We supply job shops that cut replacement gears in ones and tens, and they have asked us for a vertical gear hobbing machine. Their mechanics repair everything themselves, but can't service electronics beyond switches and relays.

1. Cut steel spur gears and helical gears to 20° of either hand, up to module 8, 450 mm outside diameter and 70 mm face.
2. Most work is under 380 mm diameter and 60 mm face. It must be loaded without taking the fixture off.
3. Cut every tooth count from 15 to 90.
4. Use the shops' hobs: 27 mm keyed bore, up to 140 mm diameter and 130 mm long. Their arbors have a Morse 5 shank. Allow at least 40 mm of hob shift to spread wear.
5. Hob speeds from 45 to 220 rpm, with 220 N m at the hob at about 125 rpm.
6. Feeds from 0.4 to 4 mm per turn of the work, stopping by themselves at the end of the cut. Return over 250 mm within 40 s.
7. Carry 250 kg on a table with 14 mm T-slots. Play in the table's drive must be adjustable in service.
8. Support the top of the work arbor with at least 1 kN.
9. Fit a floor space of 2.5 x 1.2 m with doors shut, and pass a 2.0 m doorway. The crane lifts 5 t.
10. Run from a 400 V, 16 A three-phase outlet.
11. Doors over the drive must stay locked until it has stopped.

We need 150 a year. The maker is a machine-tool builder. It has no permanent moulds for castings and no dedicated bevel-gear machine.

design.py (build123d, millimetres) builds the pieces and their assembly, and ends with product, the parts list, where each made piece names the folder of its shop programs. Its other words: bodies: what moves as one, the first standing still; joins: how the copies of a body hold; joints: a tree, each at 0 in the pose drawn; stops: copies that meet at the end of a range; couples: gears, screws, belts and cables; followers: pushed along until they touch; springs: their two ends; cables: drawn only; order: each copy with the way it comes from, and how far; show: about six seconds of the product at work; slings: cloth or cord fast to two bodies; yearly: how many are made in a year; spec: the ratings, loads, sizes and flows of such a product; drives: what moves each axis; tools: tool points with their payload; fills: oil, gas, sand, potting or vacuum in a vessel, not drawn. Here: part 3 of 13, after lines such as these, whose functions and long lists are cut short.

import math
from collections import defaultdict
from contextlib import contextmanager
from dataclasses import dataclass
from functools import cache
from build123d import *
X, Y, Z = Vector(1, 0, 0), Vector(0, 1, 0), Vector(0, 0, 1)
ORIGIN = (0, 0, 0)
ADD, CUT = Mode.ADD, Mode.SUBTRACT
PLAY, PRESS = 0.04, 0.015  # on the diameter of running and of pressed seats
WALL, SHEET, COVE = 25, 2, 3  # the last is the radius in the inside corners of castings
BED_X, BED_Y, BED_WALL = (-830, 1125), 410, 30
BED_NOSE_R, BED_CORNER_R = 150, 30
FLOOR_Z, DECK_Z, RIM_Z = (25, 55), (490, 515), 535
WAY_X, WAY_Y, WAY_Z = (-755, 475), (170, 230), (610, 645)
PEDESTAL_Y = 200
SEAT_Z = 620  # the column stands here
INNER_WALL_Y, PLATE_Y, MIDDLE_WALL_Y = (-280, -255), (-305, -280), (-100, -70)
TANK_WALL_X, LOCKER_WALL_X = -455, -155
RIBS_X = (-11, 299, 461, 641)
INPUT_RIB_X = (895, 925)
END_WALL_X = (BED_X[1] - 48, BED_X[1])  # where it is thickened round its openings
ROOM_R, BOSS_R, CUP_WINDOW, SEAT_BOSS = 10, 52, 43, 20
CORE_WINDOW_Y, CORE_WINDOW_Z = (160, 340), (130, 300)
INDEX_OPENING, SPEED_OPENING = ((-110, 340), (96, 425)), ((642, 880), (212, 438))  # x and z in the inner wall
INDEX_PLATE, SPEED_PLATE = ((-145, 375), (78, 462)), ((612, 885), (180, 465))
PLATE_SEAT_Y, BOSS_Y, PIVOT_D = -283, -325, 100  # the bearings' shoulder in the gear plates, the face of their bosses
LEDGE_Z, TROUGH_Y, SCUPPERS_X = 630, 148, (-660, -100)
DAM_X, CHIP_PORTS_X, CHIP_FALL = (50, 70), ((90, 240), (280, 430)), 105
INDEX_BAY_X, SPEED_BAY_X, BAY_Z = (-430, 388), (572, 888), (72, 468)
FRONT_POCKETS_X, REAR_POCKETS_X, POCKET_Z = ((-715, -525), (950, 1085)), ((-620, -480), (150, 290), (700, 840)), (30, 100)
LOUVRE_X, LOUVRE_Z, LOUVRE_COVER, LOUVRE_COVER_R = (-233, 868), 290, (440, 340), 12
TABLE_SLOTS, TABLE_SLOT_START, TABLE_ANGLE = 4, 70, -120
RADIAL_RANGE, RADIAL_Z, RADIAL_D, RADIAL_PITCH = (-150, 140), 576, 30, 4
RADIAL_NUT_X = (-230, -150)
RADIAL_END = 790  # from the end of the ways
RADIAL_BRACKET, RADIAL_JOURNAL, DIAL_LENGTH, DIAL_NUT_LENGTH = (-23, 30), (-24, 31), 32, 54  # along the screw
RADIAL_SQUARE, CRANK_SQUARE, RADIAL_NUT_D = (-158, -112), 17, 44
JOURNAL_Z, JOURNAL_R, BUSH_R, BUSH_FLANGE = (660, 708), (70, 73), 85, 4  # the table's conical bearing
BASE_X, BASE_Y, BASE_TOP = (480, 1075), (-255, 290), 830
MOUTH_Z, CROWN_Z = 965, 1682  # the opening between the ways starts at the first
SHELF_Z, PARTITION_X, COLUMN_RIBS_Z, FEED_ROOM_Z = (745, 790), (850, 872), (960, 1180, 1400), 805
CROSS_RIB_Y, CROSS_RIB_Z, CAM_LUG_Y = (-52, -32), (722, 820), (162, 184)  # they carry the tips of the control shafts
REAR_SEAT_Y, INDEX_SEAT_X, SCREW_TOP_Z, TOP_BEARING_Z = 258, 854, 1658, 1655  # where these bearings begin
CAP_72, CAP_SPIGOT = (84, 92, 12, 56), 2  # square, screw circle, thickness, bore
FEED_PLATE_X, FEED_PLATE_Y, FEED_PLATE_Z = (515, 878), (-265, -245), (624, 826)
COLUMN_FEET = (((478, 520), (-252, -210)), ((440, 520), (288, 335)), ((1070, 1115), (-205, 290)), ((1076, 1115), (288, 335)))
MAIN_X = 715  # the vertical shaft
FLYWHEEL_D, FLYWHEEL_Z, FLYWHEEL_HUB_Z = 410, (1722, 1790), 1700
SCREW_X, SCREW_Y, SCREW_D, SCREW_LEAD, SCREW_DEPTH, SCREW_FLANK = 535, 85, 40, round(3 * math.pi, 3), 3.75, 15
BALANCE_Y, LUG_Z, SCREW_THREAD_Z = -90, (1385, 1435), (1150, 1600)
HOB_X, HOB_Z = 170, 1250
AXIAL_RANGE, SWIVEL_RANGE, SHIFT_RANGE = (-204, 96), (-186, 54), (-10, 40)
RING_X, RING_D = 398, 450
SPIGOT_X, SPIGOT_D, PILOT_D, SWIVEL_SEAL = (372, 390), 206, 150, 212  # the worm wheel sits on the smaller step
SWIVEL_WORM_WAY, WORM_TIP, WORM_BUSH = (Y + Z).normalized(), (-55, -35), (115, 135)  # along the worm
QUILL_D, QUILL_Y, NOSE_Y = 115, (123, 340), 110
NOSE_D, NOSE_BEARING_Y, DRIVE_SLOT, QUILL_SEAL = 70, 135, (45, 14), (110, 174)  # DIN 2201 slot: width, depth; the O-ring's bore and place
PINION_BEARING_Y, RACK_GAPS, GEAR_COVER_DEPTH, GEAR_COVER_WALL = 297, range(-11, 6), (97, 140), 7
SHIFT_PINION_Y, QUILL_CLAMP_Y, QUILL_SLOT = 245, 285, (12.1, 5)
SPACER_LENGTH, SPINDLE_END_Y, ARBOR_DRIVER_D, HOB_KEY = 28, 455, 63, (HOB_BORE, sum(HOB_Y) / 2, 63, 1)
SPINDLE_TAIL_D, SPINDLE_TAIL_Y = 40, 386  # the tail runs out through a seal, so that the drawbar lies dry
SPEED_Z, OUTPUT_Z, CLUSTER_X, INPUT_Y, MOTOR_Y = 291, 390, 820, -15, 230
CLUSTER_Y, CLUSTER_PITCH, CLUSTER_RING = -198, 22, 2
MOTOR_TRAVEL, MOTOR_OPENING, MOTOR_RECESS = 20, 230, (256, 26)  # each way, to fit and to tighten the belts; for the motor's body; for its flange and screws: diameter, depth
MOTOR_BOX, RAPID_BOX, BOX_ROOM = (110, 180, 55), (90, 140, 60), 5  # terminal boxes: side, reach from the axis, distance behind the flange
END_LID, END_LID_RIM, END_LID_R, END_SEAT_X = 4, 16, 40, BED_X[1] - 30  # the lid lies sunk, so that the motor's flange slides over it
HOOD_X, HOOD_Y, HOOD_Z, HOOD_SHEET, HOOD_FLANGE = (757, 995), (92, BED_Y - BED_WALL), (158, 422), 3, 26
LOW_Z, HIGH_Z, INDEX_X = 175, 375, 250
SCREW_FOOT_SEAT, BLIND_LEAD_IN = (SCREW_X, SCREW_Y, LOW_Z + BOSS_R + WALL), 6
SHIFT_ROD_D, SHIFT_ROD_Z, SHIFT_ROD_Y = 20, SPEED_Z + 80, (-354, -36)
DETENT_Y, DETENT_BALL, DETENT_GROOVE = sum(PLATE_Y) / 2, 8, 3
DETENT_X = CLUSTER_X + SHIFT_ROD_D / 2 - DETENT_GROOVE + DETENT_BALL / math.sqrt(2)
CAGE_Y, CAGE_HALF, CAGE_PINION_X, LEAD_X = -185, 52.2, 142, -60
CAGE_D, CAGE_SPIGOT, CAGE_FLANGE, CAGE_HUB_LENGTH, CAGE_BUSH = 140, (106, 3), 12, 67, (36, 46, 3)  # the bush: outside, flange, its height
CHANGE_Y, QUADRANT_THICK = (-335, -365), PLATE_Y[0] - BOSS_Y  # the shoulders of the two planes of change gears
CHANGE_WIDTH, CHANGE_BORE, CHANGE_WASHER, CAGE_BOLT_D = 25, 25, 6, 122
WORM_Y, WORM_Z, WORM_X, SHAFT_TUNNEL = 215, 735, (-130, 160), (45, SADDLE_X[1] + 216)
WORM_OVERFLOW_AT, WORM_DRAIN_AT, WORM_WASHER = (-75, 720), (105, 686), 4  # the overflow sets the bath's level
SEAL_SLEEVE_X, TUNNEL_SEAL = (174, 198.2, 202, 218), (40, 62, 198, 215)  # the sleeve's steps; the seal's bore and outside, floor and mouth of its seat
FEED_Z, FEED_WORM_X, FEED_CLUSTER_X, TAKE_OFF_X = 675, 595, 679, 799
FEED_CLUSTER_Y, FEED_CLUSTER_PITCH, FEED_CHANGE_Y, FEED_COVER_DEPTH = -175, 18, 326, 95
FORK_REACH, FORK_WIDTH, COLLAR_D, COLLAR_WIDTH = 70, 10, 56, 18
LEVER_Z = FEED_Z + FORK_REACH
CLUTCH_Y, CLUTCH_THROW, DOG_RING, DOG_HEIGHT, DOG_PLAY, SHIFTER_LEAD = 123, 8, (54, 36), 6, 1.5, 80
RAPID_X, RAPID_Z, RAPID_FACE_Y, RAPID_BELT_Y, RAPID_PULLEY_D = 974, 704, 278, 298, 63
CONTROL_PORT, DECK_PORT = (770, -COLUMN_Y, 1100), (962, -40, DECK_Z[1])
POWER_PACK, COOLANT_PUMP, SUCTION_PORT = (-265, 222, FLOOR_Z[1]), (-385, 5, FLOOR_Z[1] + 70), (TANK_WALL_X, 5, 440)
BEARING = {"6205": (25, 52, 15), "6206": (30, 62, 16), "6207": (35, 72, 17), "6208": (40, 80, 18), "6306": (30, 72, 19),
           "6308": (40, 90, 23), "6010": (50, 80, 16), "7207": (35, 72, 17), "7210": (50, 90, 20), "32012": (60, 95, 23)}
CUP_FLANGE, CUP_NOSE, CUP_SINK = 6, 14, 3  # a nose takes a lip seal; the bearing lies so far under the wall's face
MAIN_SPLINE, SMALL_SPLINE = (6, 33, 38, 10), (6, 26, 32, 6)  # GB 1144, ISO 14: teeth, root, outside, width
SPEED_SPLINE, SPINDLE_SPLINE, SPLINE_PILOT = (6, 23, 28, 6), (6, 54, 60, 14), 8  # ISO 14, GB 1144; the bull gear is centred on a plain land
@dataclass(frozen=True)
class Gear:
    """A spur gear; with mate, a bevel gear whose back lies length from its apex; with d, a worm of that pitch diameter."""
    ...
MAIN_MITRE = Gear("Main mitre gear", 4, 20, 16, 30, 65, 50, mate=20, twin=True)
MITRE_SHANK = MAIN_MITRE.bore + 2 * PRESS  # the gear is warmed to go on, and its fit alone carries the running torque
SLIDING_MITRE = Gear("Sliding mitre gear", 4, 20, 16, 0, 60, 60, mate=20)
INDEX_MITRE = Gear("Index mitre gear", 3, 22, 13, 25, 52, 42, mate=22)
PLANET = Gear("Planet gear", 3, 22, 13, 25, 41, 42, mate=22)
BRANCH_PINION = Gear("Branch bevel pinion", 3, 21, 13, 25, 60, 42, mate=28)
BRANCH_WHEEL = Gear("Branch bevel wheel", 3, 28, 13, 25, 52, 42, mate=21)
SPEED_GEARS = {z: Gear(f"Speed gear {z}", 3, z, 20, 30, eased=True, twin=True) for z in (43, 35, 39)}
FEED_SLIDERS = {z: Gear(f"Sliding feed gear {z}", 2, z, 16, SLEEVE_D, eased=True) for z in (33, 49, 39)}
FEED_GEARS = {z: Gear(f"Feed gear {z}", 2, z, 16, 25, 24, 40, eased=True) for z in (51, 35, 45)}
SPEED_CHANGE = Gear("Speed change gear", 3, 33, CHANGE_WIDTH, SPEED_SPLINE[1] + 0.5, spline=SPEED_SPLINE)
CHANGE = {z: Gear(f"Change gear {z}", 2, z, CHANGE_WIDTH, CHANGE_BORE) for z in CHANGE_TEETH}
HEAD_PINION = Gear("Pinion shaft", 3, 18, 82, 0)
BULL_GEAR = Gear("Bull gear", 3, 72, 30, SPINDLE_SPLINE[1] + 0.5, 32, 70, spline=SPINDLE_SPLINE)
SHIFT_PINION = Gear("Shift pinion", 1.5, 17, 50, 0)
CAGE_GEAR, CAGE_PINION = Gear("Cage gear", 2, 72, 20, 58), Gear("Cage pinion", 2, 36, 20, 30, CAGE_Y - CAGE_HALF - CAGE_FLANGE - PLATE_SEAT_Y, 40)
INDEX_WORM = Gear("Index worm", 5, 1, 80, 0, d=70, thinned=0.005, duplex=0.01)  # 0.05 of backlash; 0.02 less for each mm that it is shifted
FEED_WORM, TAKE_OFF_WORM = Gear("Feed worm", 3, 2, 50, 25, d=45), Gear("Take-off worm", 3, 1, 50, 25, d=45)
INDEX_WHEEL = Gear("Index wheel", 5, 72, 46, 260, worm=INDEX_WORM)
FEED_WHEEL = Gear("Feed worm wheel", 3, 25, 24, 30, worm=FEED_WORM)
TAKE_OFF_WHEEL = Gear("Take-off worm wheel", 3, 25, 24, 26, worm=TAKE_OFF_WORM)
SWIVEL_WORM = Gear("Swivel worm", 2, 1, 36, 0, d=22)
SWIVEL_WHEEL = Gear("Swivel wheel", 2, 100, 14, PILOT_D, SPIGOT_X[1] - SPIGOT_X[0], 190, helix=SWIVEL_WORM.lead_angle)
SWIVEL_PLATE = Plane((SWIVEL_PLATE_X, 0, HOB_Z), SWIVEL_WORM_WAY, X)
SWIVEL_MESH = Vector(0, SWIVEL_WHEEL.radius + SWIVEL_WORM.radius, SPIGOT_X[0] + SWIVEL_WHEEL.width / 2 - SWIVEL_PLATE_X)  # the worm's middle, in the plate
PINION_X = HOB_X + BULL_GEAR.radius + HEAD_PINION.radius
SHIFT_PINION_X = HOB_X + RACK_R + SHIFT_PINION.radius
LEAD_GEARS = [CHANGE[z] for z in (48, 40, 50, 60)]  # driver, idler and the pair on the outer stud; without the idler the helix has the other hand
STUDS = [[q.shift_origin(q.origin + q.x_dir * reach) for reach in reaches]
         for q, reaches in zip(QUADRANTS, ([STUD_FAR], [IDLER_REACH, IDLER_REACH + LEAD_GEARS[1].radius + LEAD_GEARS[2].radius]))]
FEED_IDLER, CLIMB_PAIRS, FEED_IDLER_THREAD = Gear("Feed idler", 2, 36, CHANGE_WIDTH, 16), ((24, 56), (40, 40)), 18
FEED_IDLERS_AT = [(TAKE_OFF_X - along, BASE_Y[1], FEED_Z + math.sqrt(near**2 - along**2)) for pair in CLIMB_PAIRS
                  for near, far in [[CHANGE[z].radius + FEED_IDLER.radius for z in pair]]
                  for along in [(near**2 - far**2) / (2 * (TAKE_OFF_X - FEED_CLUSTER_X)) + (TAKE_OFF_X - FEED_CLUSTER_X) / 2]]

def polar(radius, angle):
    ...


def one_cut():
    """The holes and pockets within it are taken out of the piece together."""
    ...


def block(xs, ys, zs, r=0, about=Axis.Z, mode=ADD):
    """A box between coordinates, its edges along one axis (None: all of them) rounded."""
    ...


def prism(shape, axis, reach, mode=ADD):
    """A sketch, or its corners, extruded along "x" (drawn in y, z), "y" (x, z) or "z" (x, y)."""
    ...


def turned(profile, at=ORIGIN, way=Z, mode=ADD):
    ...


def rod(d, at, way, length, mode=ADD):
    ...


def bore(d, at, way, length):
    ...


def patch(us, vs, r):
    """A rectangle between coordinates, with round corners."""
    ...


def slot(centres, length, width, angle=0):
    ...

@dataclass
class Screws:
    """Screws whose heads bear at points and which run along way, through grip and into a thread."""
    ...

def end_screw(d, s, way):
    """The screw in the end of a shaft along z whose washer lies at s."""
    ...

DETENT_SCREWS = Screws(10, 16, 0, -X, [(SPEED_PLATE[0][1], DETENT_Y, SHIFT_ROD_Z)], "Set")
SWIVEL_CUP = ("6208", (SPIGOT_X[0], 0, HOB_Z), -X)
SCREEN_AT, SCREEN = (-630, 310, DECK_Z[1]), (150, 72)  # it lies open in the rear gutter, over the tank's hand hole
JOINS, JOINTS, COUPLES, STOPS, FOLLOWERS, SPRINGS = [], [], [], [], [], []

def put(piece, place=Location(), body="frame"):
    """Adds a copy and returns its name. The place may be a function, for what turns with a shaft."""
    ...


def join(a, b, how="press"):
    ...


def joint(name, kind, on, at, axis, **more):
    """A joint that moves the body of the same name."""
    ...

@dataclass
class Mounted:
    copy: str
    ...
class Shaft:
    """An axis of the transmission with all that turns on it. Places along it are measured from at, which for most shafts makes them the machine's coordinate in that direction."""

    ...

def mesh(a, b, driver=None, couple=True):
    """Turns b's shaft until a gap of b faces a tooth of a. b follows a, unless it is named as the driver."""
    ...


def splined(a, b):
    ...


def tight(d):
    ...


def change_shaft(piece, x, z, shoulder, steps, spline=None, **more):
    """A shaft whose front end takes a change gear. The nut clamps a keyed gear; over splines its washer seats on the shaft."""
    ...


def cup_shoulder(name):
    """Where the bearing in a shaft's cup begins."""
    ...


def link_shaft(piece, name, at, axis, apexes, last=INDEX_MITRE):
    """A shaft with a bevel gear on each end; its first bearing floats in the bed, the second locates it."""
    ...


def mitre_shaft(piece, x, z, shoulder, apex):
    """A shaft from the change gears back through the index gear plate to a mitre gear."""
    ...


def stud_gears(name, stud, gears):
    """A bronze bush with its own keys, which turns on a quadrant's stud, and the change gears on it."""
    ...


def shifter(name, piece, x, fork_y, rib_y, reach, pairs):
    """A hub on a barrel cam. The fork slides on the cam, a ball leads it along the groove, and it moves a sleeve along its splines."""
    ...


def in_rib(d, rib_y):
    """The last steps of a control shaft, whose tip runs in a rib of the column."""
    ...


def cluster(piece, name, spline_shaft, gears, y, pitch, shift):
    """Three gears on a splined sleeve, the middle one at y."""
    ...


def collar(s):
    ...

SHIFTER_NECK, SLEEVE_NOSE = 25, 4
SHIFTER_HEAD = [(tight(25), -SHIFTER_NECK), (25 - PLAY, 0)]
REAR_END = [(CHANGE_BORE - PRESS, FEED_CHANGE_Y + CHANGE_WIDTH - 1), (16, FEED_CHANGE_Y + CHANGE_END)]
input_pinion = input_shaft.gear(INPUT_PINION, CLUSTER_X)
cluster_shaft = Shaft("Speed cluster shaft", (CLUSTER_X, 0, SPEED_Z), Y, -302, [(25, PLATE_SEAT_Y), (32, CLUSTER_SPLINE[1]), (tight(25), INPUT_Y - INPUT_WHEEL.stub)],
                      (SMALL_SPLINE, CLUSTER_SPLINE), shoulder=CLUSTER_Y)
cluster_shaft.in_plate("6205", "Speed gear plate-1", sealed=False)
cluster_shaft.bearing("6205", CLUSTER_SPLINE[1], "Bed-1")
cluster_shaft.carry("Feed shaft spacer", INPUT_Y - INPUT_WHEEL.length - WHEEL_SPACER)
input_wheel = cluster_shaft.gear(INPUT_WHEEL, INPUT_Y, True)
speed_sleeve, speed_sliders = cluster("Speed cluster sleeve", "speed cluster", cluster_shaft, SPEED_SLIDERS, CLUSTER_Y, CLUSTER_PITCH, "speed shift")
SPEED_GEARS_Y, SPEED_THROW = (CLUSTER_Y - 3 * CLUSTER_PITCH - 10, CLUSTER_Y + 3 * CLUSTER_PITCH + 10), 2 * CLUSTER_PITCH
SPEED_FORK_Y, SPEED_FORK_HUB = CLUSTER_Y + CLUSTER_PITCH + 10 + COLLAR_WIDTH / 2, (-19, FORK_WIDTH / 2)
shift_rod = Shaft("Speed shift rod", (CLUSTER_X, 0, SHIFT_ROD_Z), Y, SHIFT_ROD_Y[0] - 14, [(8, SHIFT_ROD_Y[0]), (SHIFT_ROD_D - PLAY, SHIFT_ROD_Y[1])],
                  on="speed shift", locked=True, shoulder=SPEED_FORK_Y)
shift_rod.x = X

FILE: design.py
shift_rod.items.append((SPEED_FORK_Y + 1, [put("Speed fork", Plane((CLUSTER_X, SPEED_FORK_Y, SPEED_Z), X, Y), shift_rod.body)]))
for end, way in zip(SPEED_FORK_HUB, (-1, 1)):
    shift_rod.circlip(SPEED_FORK_Y + end, way)
shift_rod.carry("Ball knob", SHIFT_ROD_Y[0], True)
joint("speed detent", "slide", "frame", (DETENT_X, DETENT_Y, SHIFT_ROD_Z), X, range=[0, 1.5])
FOLLOWERS.append({"joint": "speed detent", "between": ["Detent ball-1", shift_rod.copy], "toward": -1})
DETENT_SPRING_X = (DETENT_X + DETENT_BALL / 2 - 1, SPEED_PLATE[0][1] - DETENT_SCREWS.length)
SPRINGS.append({"copy": "Detent spring-1", "from": ["speed detent", [DETENT_SPRING_X[0], DETENT_Y, SHIFT_ROD_Z]], "to": ["frame", [DETENT_SPRING_X[1], DETENT_Y, SHIFT_ROD_Z]]})

speed_shaft = change_shaft("Speed shaft", MAIN_X, SPEED_Z, CHANGE_Y[0], [(30, SPEED_GEARS_Y[1]), (37, -94), (30, -70)], SPEED_SPLINE)
speed_gears = {z: speed_shaft.gear(gear, SPEED_GEARS_Y[0] + 3 * CLUSTER_PITCH * k) for k, (z, gear) in enumerate(SPEED_GEARS.items())}
for z in (43, 35):
    speed_shaft.carry("Speed gear spacer", speed_gears[z].s + SPEED_GEARS[z].width)
speed_shaft.carry("Speed shaft spacer", PLATE_SEAT_Y)
speed_shaft.in_plate("6306", "Speed gear plate-1")
speed_shaft.bearing("6306", -94, "Bed-1")
speed_shaft.circlip(-75)
speed_a = speed_shaft.change_gear(SPEED_CHANGE, CHANGE_Y[0])

output_shaft = change_shaft("Speed output shaft", MAIN_X, OUTPUT_Z, CHANGE_Y[0],
                            [(31.5, BOSS_Y - 1), (40, PLATE_SEAT_Y), (48, -96), (40, -MAIN_MITRE.length), (MITRE_SHANK, -MAIN_MITRE.stub)], SPEED_SPLINE)
output_shaft.in_plate("6208", "Speed gear plate-1")
output_shaft.bearing("6308", -96, "Bed-1")
output_shaft.circlip(-73)
speed_b, output_mitre = output_shaft.change_gear(SPEED_CHANGE, CHANGE_Y[0]), output_shaft.gear(MAIN_MITRE, 0, True)

KING_SPLINE, king_foot = (525, 569), LOW_Z + BRANCH_PINION.length
king_shaft = Shaft("Lower vertical shaft", (MAIN_X, 0, 0), Z, LOW_Z + BRANCH_PINION.stub,
                   [(tight(25), king_foot), (30, king_foot + 26), (29.5, OUTPUT_Z + 25), (MITRE_SHANK, OUTPUT_Z + MAIN_MITRE.length), (48, cup_shoulder("vertical shaft")),
                    (40, KING_SPLINE[0]), (38, KING_SPLINE[1])], (MAIN_SPLINE, KING_SPLINE), name="vertical shaft")
king_mitre, branch_pinion = king_shaft.gear(MAIN_MITRE, OUTPUT_Z), king_shaft.gear(BRANCH_PINION, LOW_Z)
king_shaft.circlip(OUTPUT_Z + MAIN_MITRE.face, -1)
king_shaft.bearing("6306", king_foot, "Bed-1")
king_shaft.circlip(king_foot + 19)
king_shaft.circlip(king_shaft.in_cup())
king_shaft.carry("Spline coupling", KING_SPLINE[0])
king_shaft.set_screw(sum(KING_SPLINE) / 2, 19)
UPPER_SHAFT = (571, [(38, TOP_BEARING_Z), (tight(30), FLYWHEEL_HUB_Z - 2), (28 + 2 * PRESS, FLYWHEEL_HUB_Z + 64.5)])  # the flywheel is shrunk on
UPPER_SPLINE, FLYWHEEL_KEYS = (UPPER_SHAFT[0], 1480), [(28, FLYWHEEL_HUB_Z + 19, 28, side) for side in (1, -1)]
FLYWHEEL_SCREW = end_screw(28, FLYWHEEL_HUB_Z + 65, 1)
upper_shaft = put("Upper vertical shaft", king_shaft.place(0), "vertical shaft")
top_bearing = [join(put("Inner ring 6306", king_shaft.place(TOP_BEARING_Z), "vertical shaft"), upper_shaft),
               join(put("Outer ring 6306", king_shaft.place(TOP_BEARING_Z)), "Column-1")]
MITRE_SEAT = (SLIDING_MITRE.length, SLIDING_MITRE.length + 2 * BEARING["7210"][2])
sliding = Shaft(SLIDING_MITRE.name, (MAIN_X, 0, HOB_Z), Z, MITRE_SEAT[0], [(50, MITRE_SEAT[1] - 3), (47.6, MITRE_SEAT[1]), (50, MITRE_SEAT[1] + 13)],
                on="axial feed", shoulder=MITRE_SEAT[0])
for s in (MITRE_SEAT[0], sum(MITRE_SEAT) / 2):
    sliding.bearing("7210", s, "Bevel bracket-1")
sliding.lock_nut(50, MITRE_SEAT[1])
mitre_back = MAIN_X - MAIN_MITRE.length
swivel_shaft = Shaft("Swivel shaft", (0, 0, HOB_Z), X, PINION_X + MAIN_MITRE.stub,
                     [(MITRE_SHANK, PINION_X + MAIN_MITRE.length), (40, SPIGOT_X[0] + CUP_SINK + 18), (50 - PLAY, RING_X + 16), (49, mitre_back - 23), (40, mitre_back),
                      (MITRE_SHANK, MAIN_X - MAIN_MITRE.face + 5)], on="axial feed")
swivel_shaft.circlip(swivel_shaft.in_cup(SWIVEL_CUP), -1)
join(swivel_shaft.fix("Lip seal 50x90", RING_X + 12, True), "Hob slide-1")
swivel_shaft.bearing("6308", mitre_back - 23, "Bevel bracket-1")
swivel_in, swivel_out = swivel_shaft.gear(MAIN_MITRE, MAIN_X, True), swivel_shaft.gear(MAIN_MITRE, PINION_X)
swivel_shaft.circlip(MAIN_X - MAIN_MITRE.face)
PINION_Y = QUILL_Y[1] + SHIFT_RANGE[0]
pinion_shaft = Shaft("Pinion shaft", (PINION_X, 0, HOB_Z), Y, MAIN_MITRE.stub,
                     [(MITRE_SHANK, MAIN_MITRE.length), (40, MAIN_MITRE.length + 23), (39.5, PINION_BEARING_Y), (40, PINION_BEARING_Y + 23), (46, PINION_Y + HEAD_PINION.width)],
                     on="head swivel", shoulder=PINION_BEARING_Y + 23)
pinion_shaft.bearing("6308", MAIN_MITRE.length, "Hob head-1")
pinion_shaft.bearing("6308", PINION_BEARING_Y, "Hob head-1")
pinion_shaft.carry("Pinion spacer", MAIN_MITRE.length + 23)
pinion_shaft.fix("Pinion shim", MAIN_MITRE.length, True)
pinion_shaft.fix("Bore clip 90", PINION_BEARING_Y + 23)
head_mitre, head_pinion = pinion_shaft.gear(MAIN_MITRE, 0), Mounted(pinion_shaft.copy, HEAD_PINION, pinion_shaft, PINION_Y, False)
SPINDLE_SEATS, SPINDLE_NUT_Y = (NOSE_BEARING_Y + 23, QUILL_Y[1] - 23), QUILL_Y[1] + BULL_GEAR.length  # the lock nut sets the two roller bearings against each other
spindle = Shaft("Hob spindle", (HOB_X, 0, HOB_Z), Y, NOSE_Y - DRIVE_SLOT[1],
                [(NOSE_D - PLAY, NOSE_BEARING_Y), (60, SPINDLE_SEATS[0]), (59, SPINDLE_SEATS[1]), (60, QUILL_Y[1] - 3), (59, QUILL_Y[1]), (SPINDLE_SPLINE[2] - PRESS, SPINDLE_NUT_Y - 3),
                 (47.6, SPINDLE_NUT_Y), (50, SPINDLE_TAIL_Y), (SPINDLE_TAIL_D - PLAY, SPINDLE_END_Y)],
                (SPINDLE_SPLINE, (QUILL_Y[1] + SPLINE_PILOT, SPINDLE_NUT_Y - 3)), on="hob shift")
spindle.bearing("32012", NOSE_BEARING_Y, "Quill-1")
spindle.bearing("32012", SPINDLE_SEATS[1], "Quill-1")
bull_gear = spindle.gear(BULL_GEAR, SPINDLE_NUT_Y, True, pressed=False)
spindle.lock_nut(50, SPINDLE_NUT_Y)

cluster_shaft.x = speed_sleeve.x = speed_shaft.x = -X
splined(speed_sleeve, cluster_shaft)
mesh(input_wheel, input_pinion)
COUPLES.append({"follows": "main motor", "drive": "input shaft", "between": ["Motor pulley-1", "Input pulley-1"], "belt": "Main belt-1"})
for a, b in ((speed_sliders[35], speed_gears[35]), (speed_a, speed_b), (output_mitre, king_mitre)):
    mesh(a, b, driver=b)
sliding.x = king_shaft.x
COUPLES.append({"follows": king_shaft.name, "drive": sliding.name, "ratio": 1, "between": [upper_shaft, sliding.copy]})
for a, b in ((Mounted(sliding.copy, SLIDING_MITRE, sliding, 0, False), swivel_in), (swivel_out, head_mitre), (head_pinion, bull_gear)):
    mesh(a, b, driver=b)

# Index drive: 21/28, differential, change gears 40/60 x 60/80, splined shaft, worm 1/72.
branch_shaft, branch_mitre, branch_wheel = link_shaft("Link shaft", "branch shaft", (0, 0, LOW_Z), X, (INDEX_X, MAIN_X), BRANCH_WHEEL)
sun_in = Shaft("Sun input shaft", (INDEX_X, 0, LOW_Z), Y, CAGE_Y + INDEX_MITRE.stub,
               [(tight(25), CAGE_Y + INDEX_MITRE.length), (30 - PLAY, -INDEX_MITRE.length), (tight(25), -INDEX_MITRE.stub)], shoulder=CAGE_Y + 80)
sun_in_mitre, first_sun = sun_in.gear(INDEX_MITRE, 0, True), sun_in.gear(INDEX_MITRE, CAGE_Y)
sun_out = change_shaft("Sun output shaft", INDEX_X, LOW_Z, CHANGE_Y[0], [(30 - PLAY, CAGE_Y - INDEX_MITRE.length), (tight(25), CAGE_Y - INDEX_MITRE.stub)])
second_sun, index_a = sun_out.gear(INDEX_MITRE, CAGE_Y, True), sun_out.change_gear(CHANGE[40], CHANGE_Y[0])
for sun, side in ((sun_in, 1), (sun_out, -1)):
    sun.circlip(CAGE_Y + side * (CAGE_HALF + CAGE_HUB_LENGTH), side)
join(sun_out.fix("Lip seal 30x80", BOSS_Y), "Index gear plate-1")
planets = [Shaft(PLANET.name, (INDEX_X, CAGE_Y, LOW_Z), way, name=name, shoulder=35) for name, way in (("upper planet", Z), ("lower planet", -Z))]
planet_gears = [Mounted(planet.copy, PLANET, planet, 0, False) for planet in planets]

stud_bush, index_b, index_c = stud_gears("stud bush", STUDS[0][0], [CHANGE[60]] * 2)
cross_shaft, cross_mitre = mitre_shaft("Index cross shaft", INDEX_X, HIGH_Z, CHANGE_Y[1], WORM_Y)
index_d = cross_shaft.change_gear(CHANGE[80], CHANGE_Y[1])
return_shaft, return_in, return_out = link_shaft("Link shaft", "return shaft", (0, WORM_Y, HIGH_Z), X, (INDEX_X, MAIN_X))
riser, riser_in, riser_out = link_shaft("Riser shaft", "riser shaft", (MAIN_X, WORM_Y, 0), Z, (HIGH_Z, WORM_Z))

take_off_x, index_journal = [TAKE_OFF_X + s for s in TAKE_OFF_WORM.seat], BASE_X[0] + CAP_SPIGOT
index_shaft = Shaft("Index shaft", (0, WORM_Y, WORM_Z), X, -70,
                    [(32, 464), (35, index_journal + 17), (42, 520), (34, MAIN_X - INDEX_MITRE.length), (tight(25), take_off_x[1]), (25, INDEX_SEAT_X + 15)], (SMALL_SPLINE, (-70, SEAL_SLEEVE_X[-1] + RADIAL_RANGE[1] + 2)))
index_shaft.bearing("6207", index_journal, "Column-1")
index_shaft.bearing("6205", INDEX_SEAT_X, "Column-1")
# The mitre gear lies beyond the riser, so that the work's rim goes the way of a right-hand hob's thread.
index_mitre, take_off_worm = index_shaft.gear(INDEX_MITRE, MAIN_X), index_shaft.gear(TAKE_OFF_WORM, TAKE_OFF_X)
for s, way in ((MAIN_X + INDEX_MITRE.face, -1), (MAIN_X + INDEX_MITRE.length, 1), (take_off_x[0], -1)):
    index_shaft.circlip(s, way)
index_shaft.carry("Feed gear spacer", take_off_x[1])
worm = Shaft(INDEX_WORM.name, (0, WORM_Y, WORM_Z), X, WORM_X[0] - WORM_WASHER,
             [(50, WORM_X[0] + 21 + WORM_WASHER), (57, WORM_X[1] - 21 - WORM_WASHER), (50, WORM_X[1])], on="radial feed")
for s, washer in ((WORM_X[0] + 1, WORM_X[0] + 21), (WORM_X[1] - 21, WORM_X[1] - 21 - WORM_WASHER)):
    worm.bearing("7210", s, "Worm bracket-1")
    worm.carry("Worm washer", washer)
seal_sleeve = Shaft("Seal sleeve", (0, WORM_Y, WORM_Z), X, SEAL_SLEEVE_X[0], list(zip((SHAFT_TUNNEL[0] - 2 * PLAY, 52, TUNNEL_SEAL[0] - PLAY), SEAL_SLEEVE_X[1:])),
                    on="radial feed", shoulder=sum(SEAL_SLEEVE_X[:2]) / 2)
sleeve_clip = seal_sleeve.circlip(SEAL_SLEEVE_X[0] + 5, -1)
table = Shaft("Table", ORIGIN, Z, on="radial feed", shoulder=sum(JOURNAL_Z) / 2)
table.x = Vector(polar(1, TABLE_ANGLE))
index_wheel = Mounted(table.carry(INDEX_WHEEL.name, WORM_Z - INDEX_WHEEL.width / 2), INDEX_WHEEL, table, WORM_Z, False)

for a, b in ((branch_pinion, branch_wheel), (branch_mitre, sun_in_mitre), *((first_sun, planet) for planet in planet_gears), (planet_gears[0], second_sun),
             (index_a, index_b), (index_c, index_d), (cross_mitre, return_in), (return_out, riser_in), (riser_out, index_mitre)):
    mesh(a, b)
splined(index_shaft, worm)
splined(index_shaft, seal_sleeve)
mesh(Mounted(worm.copy, INDEX_WORM, worm, 0, False), index_wheel)

# Axial feed: worm 1/25, dog clutch (drawn open), change gears 24/56 over the idler, cluster 33/51, worm 2/25, screw.
FEED_BEARINGS = ((FEED_PLATE_Y[1] - 15, "Feed plate-1"), (REAR_SEAT_Y, "Column-1"))
REAR_SLEEVE_Y, CLUTCH_END_Y = REAR_SEAT_Y + BEARING["6205"][2], CLUTCH_Y + COLLAR_WIDTH + DOG_HEIGHT + CLUTCH_THROW
THRUST_SLEEVE_Y = WORM_Y + TAKE_OFF_WHEEL.width / 2 + 0.1
FRONT_JOURNAL = (FEED_PLATE_Y[1] - 15, [(25, FEED_PLATE_Y[1])])
clutch_shaft = Shaft("Feed clutch shaft", (TAKE_OFF_X, 0, FEED_Z), Y, FRONT_JOURNAL[0],
                     FRONT_JOURNAL[1] + [(32, CLUTCH_END_Y), (TAKE_OFF_WHEEL.bore - 2 * PLAY, THRUST_SLEEVE_Y), (25, FEED_CHANGE_Y), *REAR_END],
                     (SMALL_SPLINE, (CLUTCH_Y - 10, CLUTCH_END_Y)), shoulder=0)
feed_cluster_shaft = Shaft("Feed cluster shaft", (FEED_CLUSTER_X, 0, FEED_Z), Y, FRONT_JOURNAL[0], FRONT_JOURNAL[1] + [(32, -70), (31, REAR_SEAT_Y), (25, FEED_CHANGE_Y), *REAR_END],
                           (SMALL_SPLINE, (FEED_PLATE_Y[1], -80)), shoulder=FEED_CLUSTER_Y)
feed_worm_shaft = Shaft("Feed worm shaft", (FEED_WORM_X, 0, FEED_Z), Y, FRONT_JOURNAL[0],
                        FRONT_JOURNAL[1] + [(tight(25), -105), (31, SCREW_Y - 25), (tight(25), SCREW_Y + 25), (24.5, REAR_SEAT_Y), (25, RAPID_BELT_Y + 27.5)])
for shaft in (clutch_shaft, feed_cluster_shaft, feed_worm_shaft):
    for s, housing in FEED_BEARINGS:
        shaft.bearing("6205", s, housing)
    join(shaft.fix("Lip seal 32x52", BASE_Y[1], True), "Column-1")
for shaft in (clutch_shaft, feed_cluster_shaft):
    shaft.carry("Distance sleeve", REAR_SLEEVE_Y)
clutch_shaft.carry("Thrust sleeve", THRUST_SLEEVE_Y)
feed_a, feed_b = (shaft.change_gear(CHANGE[z], FEED_CHANGE_Y) for shaft, z in zip((clutch_shaft, feed_cluster_shaft), CLIMB_PAIRS[0]))
feed_idler = Shaft(FEED_IDLER.name, (FEED_IDLERS_AT[0][0], FEED_CHANGE_Y, FEED_IDLERS_AT[0][2]), Y, shoulder=CHANGE_WIDTH / 2)
climb_idler = Mounted(feed_idler.copy, FEED_IDLER, feed_idler, 0, False)
take_off = Shaft(TAKE_OFF_WHEEL.name, (TAKE_OFF_X, WORM_Y - TAKE_OFF_WHEEL.width / 2, FEED_Z), Y)
clutch = Shaft("Clutch sleeve", clutch_shaft.point(CLUTCH_Y), Y, 0, collar(0), on="feed clutch")
clutch_slide, clutch_hub, clutch_ball, clutch_fork = shifter(
    "feed clutch", "Clutch lever shaft", TAKE_OFF_X, CLUTCH_Y + COLLAR_WIDTH / 2, CAM_LUG_Y, (0, CLUTCH_THROW),
    [(clutch.copy, clutch_shaft.circlip(CLUTCH_Y, -1)), (clutch.copy, take_off.copy)])
feed_y = FEED_CLUSTER_Y - 2 * FEED_CLUSTER_PITCH  # in its slowest step
feed_sleeve, feed_sliders = cluster("Feed cluster sleeve", "feed cluster", feed_cluster_shaft, FEED_SLIDERS, feed_y, FEED_CLUSTER_PITCH, "feed shift")
feed_clips = [feed_cluster_shaft.circlip(FEED_CLUSTER_Y - 3 * FEED_CLUSTER_PITCH - 8 - SLEEVE_NOSE, -1),
              feed_cluster_shaft.circlip(FEED_CLUSTER_Y + 3 * FEED_CLUSTER_PITCH + 8 + COLLAR_WIDTH)]
FEED_STEPS = [2 * FEED_CLUSTER_PITCH * k for k in range(3)]
feed_slide, feed_hub, feed_ball, feed_fork = shifter(
    "feed shift", "Selector shaft", FEED_CLUSTER_X, feed_y + FEED_CLUSTER_PITCH + 8 + COLLAR_WIDTH / 2, CROSS_RIB_Y, FEED_STEPS[::2],
    [(feed_sleeve.copy, clip) for clip in feed_clips])
feed_gears = {z: feed_worm_shaft.gear(gear, FEED_CLUSTER_Y + 3 * FEED_CLUSTER_PITCH * (k - 1) - gear.width / 2) for k, (z, gear) in enumerate(FEED_GEARS.items())}
feed_worm = feed_worm_shaft.gear(FEED_WORM, SCREW_Y)
feed_worm_shaft.carry("Feed shaft spacer", FEED_PLATE_Y[1])
for z in (51, 35):
    feed_worm_shaft.carry("Feed gear spacer", feed_gears[z].s + FEED_GEARS[z].length)
feed_worm_shaft.carry("Feed worm spacer", SCREW_Y + FEED_WORM.width / 2)
feed_worm_shaft.carry("Pulley sleeve", REAR_SLEEVE_Y)
feed_worm_shaft.key(RAPID_BELT_Y + 12, 25)
join(feed_worm_shaft.carry("Rapid pulley", RAPID_BELT_Y, middle=RAPID_BELT_Y + 12), feed_worm_shaft.copy)
feed_worm_shaft.circlip(RAPID_BELT_Y + 24)
hand_seat = feed_gears[35].s - FEED_PLATE_Y[1]
FEED_DIAL, FEED_DIAL_KEY = (60, 30), 14  # diameter and length; the middle of its key and set screw
# The crank's square is on a dog that idles on the shaft's end. It drives only while it is pushed against its spring, with its tongue in the dial's slot.
CRANK_COLLAR, CRANK_POCKET, CRANK_TONGUE = (44, 10), (26, 6), (10, 6)  # size across and length
CRANK_LENGTH, CRANK_BORE, CRANK_THROW, DIAL_SLOT = 30, 11, 8, (54, 10.4, 7)  # the slot: length, width, depth

FEED_DIAL_FACE = -SHIFTER_NECK - PLAY - FEED_DIAL[1]
CRANK_FACE = FEED_DIAL_FACE - CRANK_THROW
CRANK_SPRING_ENDS = (FEED_DIAL_FACE + 2, CRANK_FACE - CRANK_POCKET[1])
CRANK_SCREW = Screws(8, 20, 0, Z, [(0, 0, CRANK_FACE - CRANK_LENGTH)])
hand_feed = Shaft("Hand feed shaft", (FEED_WORM_X, FEED_PLATE_Y[1], LEVER_Z), Y, CRANK_FACE - CRANK_LENGTH,
                  [(CRANK_BORE - PLAY, CRANK_SPRING_ENDS[0]), *SHIFTER_HEAD, (32, hand_seat), (tight(25), hand_seat + 28), *in_rib(22, CROSS_RIB_Y)])
hand_feed.end_screws.append(CRANK_SCREW)
hand_gear = hand_feed.gear(FEED_GEARS[35], hand_seat)
hand_feed.circlip(hand_seat + FEED_GEARS[35].length)
hand_feed.key(-SHIFTER_NECK - FEED_DIAL_KEY, 25)
join(hand_feed.carry("Feed dial", -SHIFTER_NECK - PLAY, True, -SHIFTER_NECK - FEED_DIAL_KEY), hand_feed.copy)
hand_feed.set_screw(-SHIFTER_NECK - PLAY - FEED_DIAL_KEY, 15.5)

screw_foot, THRUST_SEAT = LOW_Z + INDEX_MITRE.length, (SHELF_Z[0] + CAP_SPIGOT, SHELF_Z[0] + CAP_SPIGOT + 2 * BEARING["7207"][2])
feed_screw = Shaft("Feed screw", (SCREW_X, SCREW_Y, 0), Z, LOW_Z + INDEX_MITRE.stub,
                   [(tight(25), screw_foot), (30, screw_foot + 26), (29.5, FEED_Z - 18), (tight(30), FEED_Z + FEED_WHEEL.width / 2), (33, THRUST_SEAT[0] - 11),
                    (35, THRUST_SEAT[0] + 1), (35, THRUST_SEAT[1]), (44, SHELF_Z[1] - 1), (30, SCREW_THREAD_Z[0]), (SCREW_D, SCREW_THREAD_Z[1]), (29.5, SCREW_TOP_Z - 6),
                    (30, CROWN_Z - 2)])
feed_screw.bearing("6306", screw_foot, "Bed-1")
for number, s in (("7207", THRUST_SEAT[0]), ("7207", sum(THRUST_SEAT) / 2), ("6206", SCREW_TOP_Z)):
    feed_screw.bearing(number, s, "Column-1")
feed_screw.lock_nut(35, THRUST_SEAT[0], True)
for s, way in ((screw_foot + 19, 1), (FEED_Z - FEED_WHEEL.width / 2, -1), (SCREW_TOP_Z, -1), (SCREW_TOP_Z + 16, 1)):
    feed_screw.circlip(s, way)
feed_wheel, screw_mitre = feed_screw.gear(FEED_WHEEL, FEED_Z - FEED_WHEEL.width / 2), feed_screw.gear(INDEX_MITRE, LOW_Z)

rapid_motor = Shaft("Rapid motor shaft", (RAPID_X, RAPID_FACE_Y, RAPID_Z), Y, 0, [(24, 50)], name="rapid motor", shoulder=0)
rapid_motor.key(32, 24)
join(rapid_motor.carry("Rapid motor pulley", RAPID_BELT_Y - RAPID_FACE_Y, middle=32), rapid_motor.copy)

# Helix drive: from the screw to its change gears, and from them by 36/72 to the cage.
# For spur work the quadrant is swung clear, and an arm in place of the last gear locks the cage.
lead_link, lead_out, lead_in = link_shaft("Lead link shaft", "lead link shaft", (0, SCREW_Y, LOW_Z), X, (LEAD_X, SCREW_X))
lead_shaft, lead_mitre = mitre_shaft("Lead shaft", LEAD_X, LOW_Z, CHANGE_Y[0], SCREW_Y)
lead_a = lead_shaft.change_gear(LEAD_GEARS[0], CHANGE_Y[0])
idler_bush, lead_idler = stud_gears("lead idler bush", STUDS[1][0], LEAD_GEARS[1:2])
lead_bush, lead_b, _ = stud_gears("lead stud bush", STUDS[1][1], LEAD_GEARS[2:])
CAGE_GEAR_Y, CAGE_JOURNAL = CAGE_Y - CAGE_HALF - CAGE_FLANGE, CAGE_Y - CAGE_HALF - PLATE_SEAT_Y
cage_shaft = change_shaft("Cage pinion shaft", CAGE_PINION_X, LOW_Z, CHANGE_Y[1], [(30, CAGE_GEAR_Y), (37, -91), (30, -70)], locked=True)
cage_shaft.in_plate("6206", "Index gear plate-1")
cage_shaft.bearing("6206", -91, "Bed-1")
cage_shaft.circlip(-75)
cage_shaft.gear(CAGE_PINION, CAGE_GEAR_Y, True)
cage_shaft.change_gear(Gear("Cage lock arm", 0, 0, CHANGE_WIDTH, CHANGE_BORE), CHANGE_Y[1])
cage_shaft.x = -X
CAGE_HUB_STEPS = [(CAGE_SPIGOT[0] - PLAY, CAGE_SPIGOT[1]), (CAGE_D, CAGE_FLANGE), (CAGE_GEAR.bore - PLAY, CAGE_JOURNAL), (50, CAGE_HUB_LENGTH)]
cage_hubs = [Shaft("Cage hub", (INDEX_X, CAGE_Y + side * CAGE_HALF, LOW_Z), Y * side, 0, CAGE_HUB_STEPS, name=name, locked=True)
             for name, side in (("rear cage hub", 1), ("front cage hub", -1))]
for hub, housing in zip(cage_hubs, ("Bed-1", "Index gear plate-1")):
    hub.bearing("6010", CAGE_JOURNAL, housing)
    hub.circlip(CAGE_JOURNAL + 16)
    join(hub.carry("Cage bush", 0), hub.copy)
cage_hubs[1].fix("Bore clip 80", CAGE_JOURNAL + 16)
cage_hubs[1].items.append((20, [put(CAGE_GEAR.name, cage_hubs[1].place(CAGE_FLANGE)() * Rot(0, 0, 180 / CAGE_GEAR.teeth))]))

feed_cluster_shaft.x = feed_sleeve.x = feed_worm_shaft.x = -X
COUPLES.append({"follows": "feed screw", "drive": "axial feed", "ratio": -360 / SCREW_LEAD, "between": [feed_screw.copy, "Axial nut-1"]})
mesh(feed_sliders[33], feed_gears[51], driver=feed_gears[51])
mesh(feed_worm, feed_wheel, driver=feed_wheel)
splined(feed_sleeve, feed_cluster_shaft)
for a, b in ((feed_gears[35], hand_gear), (feed_b, climb_idler), (climb_idler, feed_a), (screw_mitre, lead_in), (lead_out, lead_mitre), (lead_a, lead_idler), (lead_idler, lead_b)):
    mesh(a, b)
splined(clutch_shaft, clutch)
take_off.x = -clutch.x
mesh(take_off_worm, Mounted(take_off.copy, TAKE_OFF_WHEEL, take_off, 0, False))
COUPLES.append({"follows": "rapid motor", "drive": "feed worm shaft", "between": ["Rapid motor pulley-1", "Rapid pulley-1"], "belt": "Rapid belt-1"})
clutch_hub.x, feed_hub.x = X.rotate(Axis.Y, -9), -Z

# By hand: the radial screw, the pinion that shifts the quill, and the worm that takes the head round its fixed wheel, 3.6 degrees a turn
DIAL_AT, RADIAL_THREAD = RADIAL_JOURNAL[0] - DIAL_LENGTH, RADIAL_NUT_X[0] + RADIAL_RANGE[0] - WAY_X[0]
radial_screw = Shaft("Radial screw", (WAY_X[0], 0, RADIAL_Z), X, RADIAL_SQUARE[0],
                     [(22, RADIAL_SQUARE[1]), (24, DIAL_AT + 5), (25 - PRESS, RADIAL_JOURNAL[1]), (38, RADIAL_THREAD), (25, RADIAL_THREAD + 8), (RADIAL_D, RADIAL_END)])
radial_screw.key(DIAL_AT + 19, 25)
radial_screw.carry("Radial dial", DIAL_AT)
radial_screw.carry("Dial nut", DIAL_AT - DIAL_NUT_LENGTH, middle=DIAL_AT - 1)
radial_screw.set_screw(DIAL_AT - 14, 12)
COUPLES.append({"follows": "radial screw", "drive": "radial feed", "ratio": -360 / RADIAL_PITCH, "between": [radial_screw.copy, "Radial nut-1"]})
shift_pinion = Shaft(SHIFT_PINION.name, (SHIFT_PINION_X, SHIFT_PINION_Y, HOB_Z), Z, on="head swivel", shoulder=60)
shift_pinion.x = -X
COUPLES.append({"follows": "shift pinion", "drive": "hob shift", "ratio": -math.degrees(1 / SHIFT_PINION.radius), "between": [shift_pinion.copy, "Quill-1"]})
SWIVEL_SQUARE = (WORM_BUSH[1] + 1, WORM_BUSH[1] + 17)
swivel_worm = Shaft(SWIVEL_WORM.name, SWIVEL_PLATE.from_local_coords(SWIVEL_MESH), SWIVEL_WORM_WAY, WORM_TIP[0] + PLAY,
                    [(16 - PLAY, WORM_TIP[1] + 2), (16.5, WORM_BUSH[0] - 10), (24, WORM_BUSH[0] - PLAY), (16 - PLAY, SWIVEL_SQUARE[1])], on="head swivel")
swivel_wheel = Shaft(SWIVEL_WHEEL.name, (SPIGOT_X[0], 0, HOB_Z), X, on="axial feed", locked=True)
mesh(Mounted(swivel_wheel.copy, SWIVEL_WHEEL, swivel_wheel, 0, False), Mounted(swivel_worm.copy, SWIVEL_WORM, swivel_worm, 0, False))
COUPLES[-1].update(drive="head swivel", ratio=-COUPLES[-1]["ratio"])


# ---------------------------------------------------------------- bed
def bed_plan(inset):
    (x0, x1), y = (BED_X[0] + inset, BED_X[1] - inset), BED_Y - inset
    r = max(BED_CORNER_R - inset, 10)
    return [(x0, -y, BED_NOSE_R - inset), (x1, -y, r), (x1, y, r), (x0, y, r)]


def bed_rooms():
    """The x and y of the cored rooms beside the tank: gear bays in front, the locker and two oil baths, and the cells between the rear ribs."""
    inside, first, last, divider = BED_Y - BED_WALL, TANK_WALL_X + WALL, BED_X[1] - BED_WALL, RIBS_X[2]
    bays = [(xs, (-inside, INNER_WALL_Y[0])) for xs in ((LOCKER_WALL_X - 3 * ROOM_R, divider), (divider + WALL, last))]
    baths = [(xs, (INNER_WALL_Y[1], MIDDLE_WALL_Y[0])) for xs in ((LOCKER_WALL_X + WALL, divider), (divider + WALL, last))]
    locker = (first, LOCKER_WALL_X), (-inside, MIDDLE_WALL_Y[0])
    return [locker, *bays, *baths] + [(xs, (MIDDLE_WALL_Y[1], inside)) for xs in zip((first, *(x + WALL for x in RIBS_X)), (*RIBS_X, last))]


def end_window(rim=0):
    """The spans in y and z of the window in the end wall, and of a rim round it."""
    half = CUP_WINDOW + rim
    return (-half, SCREW_Y + half), (LOW_Z - half, LOW_Z + half)


def rib_window():
    """The spans in y and z of the window in the last rib; its side toward the branch shaft's seat is milled."""
    return (SCREW_Y - CUP_WINDOW + 3, SCREW_Y + CUP_WINDOW + 3), (LOW_Z - CUP_WINDOW - 3, LOW_Z + CUP_WINDOW + 3)


def bed_top():
    """What stands on the deck: the pedestal with the ways, and the column's seat."""
    deck = DECK_Z[1]
    with BuildPart() as top:
        half = [(PEDESTAL_Y + 30, deck - 5), (PEDESTAL_Y + 30, deck), (PEDESTAL_Y, deck, 25), (PEDESTAL_Y, WAY_Z[0]), (WAY_Y[1], WAY_Z[0]),
                (WAY_Y[1], WAY_Z[1]), (WAY_Y[0], WAY_Z[1]), (WAY_Y[0], LEDGE_Z)]
        prism(half + [(-y, *rest) for y, *rest in half[::-1]], "x", WAY_X)
        block((WAY_X[1], BASE_X[0]), PEDESTAL_Y, (deck, SEAT_Z))
        block((WAY_X[0] + 30, WAY_X[1] - 15), TROUGH_Y, (deck, WAY_Z[1]), 15, mode=CUT)
        front, rear = BASE_Y[0] + 5, BASE_Y[1]
        prism([(front - 30, deck - 5), (front - 30, deck), (front, deck, 25), (front, SEAT_Z), (rear, SEAT_Z), (rear, deck, 25), (rear + 30, deck), (rear + 30, deck - 5)], "x", BASE_X)
        for xs, ys in COLUMN_FEET:
            block(xs, ys, (deck, SEAT_Z))
        with one_cut():
            prism([(490, -190), (540, -190), (540, -225, 10), (1050, -225, 15), (1050, 265, 15), (775, 265, 15), (775, 155, 15), (655, 155, 15), (655, 265, 15), (505, 265, 15),
                   (505, 140), (490, 140)], "z", (deck, SEAT_Z), CUT)
            prism([(FEED_PLATE_Y[1] + 2, SEAT_Z), (-225, SEAT_Z), (-225, SEAT_Z - 12)], "x", (550, PARTITION_X[0]), CUT)  # the feed box's oil runs inward
        # A dam keeps the chips from the radial screw
        block(DAM_X, TROUGH_Y, (deck, LEDGE_Z - 5))
        prism([(-TROUGH_Y, deck), (TROUGH_Y, deck), (-TROUGH_Y, deck + CHIP_FALL)], "x", (DAM_X[1], WAY_X[1] - 15))
        with one_cut():
            for xs in CHIP_PORTS_X:
                block(xs, (TROUGH_Y, WAY_Y[1]), (deck, deck + 65), 10, Axis.Y, CUT)
            for x in SCUPPERS_X:  # the trough drains into the gutter
                block((x - 35, x + 35), (TROUGH_Y, WAY_Y[1]), (deck, deck + 40), 10, Axis.Y, CUT)
    return top.part


@cache
def bed_casting():
    inside, room_z = BED_Y - BED_WALL, (FLOOR_Z[1], DECK_Z[0])
    with BuildPart() as tank:
        nose, _, _, corner = bed_plan(BED_WALL)
        prism([nose, (TANK_WALL_X, -inside, 15), (TANK_WALL_X, inside, 15), (*corner[:2], 15)], "z", room_z)
        fillet(tank.edges().filter_by(Plane.XY), ROOM_R)
    with BuildPart() as bed:
        prism(bed_plan(0), "z", (0, RIM_Z))
        prism(bed_plan(18), "z", (DECK_Z[1], RIM_Z), CUT)  # gutter
        fillet(bed.edges().filter_by(Plane.XY).filter_by_position(Axis.Z, DECK_Z[1], RIM_Z), 6)
        with one_cut():
            prism(bed_plan(90), "z", (0, FLOOR_Z[0]), CUT)
            block((BED_X[0], BED_X[0] + 90), (15, 130), (-20, 22), 15, Axis.X, CUT)  # notch for a pinch bar
        # Rooms, ribs and bearing bosses
        add(tank.part, mode=CUT)
        with one_cut():
            for xs, ys in bed_rooms():
                block(xs, ys, room_z, ROOM_R, None, CUT)
        block(INPUT_RIB_X, (MIDDLE_WALL_Y[0], 45), (SPEED_Z - 56, DECK_Z[1]), 20, Axis.X)
        for x, z, y, rib in ((INDEX_X, HIGH_Z, WORM_Y, RIBS_X[1]), (LEAD_X, LOW_Z, SCREW_Y, RIBS_X[0])):
            prism([(rib, z - BOSS_R), (rib, z + BOSS_R), (x - BOSS_R, z + BOSS_R, 50), (x - BOSS_R, z - BOSS_R, 50)], "y", (MIDDLE_WALL_Y[1], y - INDEX_MITRE.length))
        for x, y, rib, zs in ((MAIN_X, 0, RIBS_X[3], (king_foot, king_foot + WALL)), (SCREW_X, SCREW_Y, RIBS_X[2], (LOW_Z + BOSS_R, LOW_Z + BOSS_R + WALL)),
                              (MAIN_X, WORM_Y, RIBS_X[3], (HIGH_Z + BOSS_R, DECK_Z[0]))):
            prism([(rib, y - BOSS_R), (x + BOSS_R, y - BOSS_R, 50), (x + BOSS_R, y + BOSS_R, 50), (rib, y + BOSS_R)], "z", zs)
        mouth = BEARING["6306"][1] / 2 - 1
        turned([(0, 0), (mouth + BLIND_LEAD_IN, 0), (mouth, BLIND_LEAD_IN), (0, BLIND_LEAD_IN)], SCREW_FOOT_SEAT, -Z, CUT)  # guides the feed screw's bearing as the column comes down
        add(bed_top())
        with one_cut():
            # The chips' slope is cored out from the rooms beneath it
            for ys in ((-TROUGH_Y, MIDDLE_WALL_Y[0] - ROOM_R - 2), (MIDDLE_WALL_Y[1] + ROOM_R + 2, 100)):
                roof = [(y, DECK_Z[0] + CHIP_FALL * (TROUGH_Y - y) / (2 * TROUGH_Y), ROOM_R) for y in ys]
                for xs in ((DAM_X[1], RIBS_X[1] - ROOM_R - 2), (RIBS_X[1] + WALL + ROOM_R + 2, RIBS_X[2] - ROOM_R - 2)):
                    prism(roof + [(y, DECK_Z[0] - 1) for y in ys[::-1]], "x", xs, CUT)
        # Anchor pockets; lifting hooks go into them
        for side, pockets in ((-1, FRONT_POCKETS_X), (1, REAR_POCKETS_X)):
            for x0, x1 in pockets:
                block((x0 - 15, x1 + 15), (side * (BED_Y - 95), side * (BED_Y - 15)), (FLOOR_Z[0], POCKET_Z[1] + 18), 12, Axis.Y)
                block((x0, x1), (side * (BED_Y - 75), side * (BED_Y + 20)), POCKET_Z, 10, None, CUT)
        with one_cut():
            # Openings
            for xs in (INDEX_BAY_X, SPEED_BAY_X):
                block(xs, (-BED_Y, ROOM_R - inside), BAY_Z, 8, Axis.Y, CUT)
            bore(2 * CHANGE[max(CHANGE)].radius + 12, (INDEX_X, -BED_Y, HIGH_Z), Y, BED_WALL + ROOM_R)  # room for the largest change gear
            for xs, zs in (INDEX_OPENING, SPEED_OPENING):
                block(xs, INNER_WALL_Y, zs, 20, Axis.Y, CUT)
            for xs in ((LOUVRE_X[0] - 195, LOUVRE_X[0] + 195), (HOOD_X[0], LOUVRE_X[1] + 195)):
                block(xs, (inside - ROOM_R, BED_Y), (LOUVRE_Z - 148, LOUVRE_Z + 148), 15, Axis.Y, CUT)
            for x in RIBS_X:
                block((x, x + WALL), CORE_WINDOW_Y, CORE_WINDOW_Z, 40, Axis.X, CUT)
                block((x - 15, x + WALL + 15), (220, 280), (FLOOR_Z[1], FLOOR_Z[1] + 35), 12, Axis.X, CUT)  # spent oil runs to the scavenge pump
            block((RIBS_X[2], RIBS_X[2] + WALL), (-355, -305), (420, 470), 20, Axis.X, CUT)  # for the lead of the door switches
            block(*((at - half + rim, at + half - rim) for at, half, rim in zip(SCREEN_AT, SCREEN, (20, 12))), (DECK_Z[0] - ROOM_R, DECK_Z[1]), 15, mode=CUT)  # coolant return
            bore(50, SUCTION_PORT, X, WALL)
            bore(50, DECK_PORT, -Z, WALL)
        # The long shafts go in with their cups through the end wall; the lead link's cup passes the boss of the branch shaft's seat
        (side, reach, _), (flange, depth) = MOTOR_BOX, MOTOR_RECESS
        prism(patch(*end_window(2 * END_LID_RIM), END_LID_R), "x", END_WALL_X)
        prism(slot([(MOTOR_Y, SPEED_Z)], flange + 2 * MOTOR_TRAVEL + WALL, flange + WALL), "x", END_WALL_X)
        prism(patch(*end_window(-5), ROOM_R), "x", END_WALL_X, CUT)
        rod(2 * BOSS_R, (RIBS_X[3], 0, LOW_Z), -X, SEAT_BOSS)
        with one_cut():
            prism(patch(*rib_window(), 6), "x", (RIBS_X[3] - SEAT_BOSS, RIBS_X[3] + WALL), CUT)
            # So does the main motor, with its terminal box upward
            prism(slot([(MOTOR_Y + MOTOR_TRAVEL / 2, SPEED_Z)], MOTOR_OPENING + MOTOR_TRAVEL, MOTOR_OPENING), "x", END_WALL_X, CUT)
            prism(Pos(MOTOR_Y, SPEED_Z) * patch(side / 2 + BOX_ROOM, (0, reach + BOX_ROOM), 6), "x", END_WALL_X, CUT)
            prism(slot([(MOTOR_Y, SPEED_Z)], flange + 2 * MOTOR_TRAVEL, flange), "x", (BED_X[1] - depth, BED_X[1]), CUT)
            # The rapid motor's terminal box and plate reach down into the column's seat
            prism(rapid_opening(), "y", (BASE_Y[1] - WALL, BASE_Y[1]), CUT)
            prism(Pos(0, -3) * patch(*rapid_plate_recess(), ROOM_R), "y", (RAPID_FACE_Y - 2, BASE_Y[1]), CUT)
    return bed.part
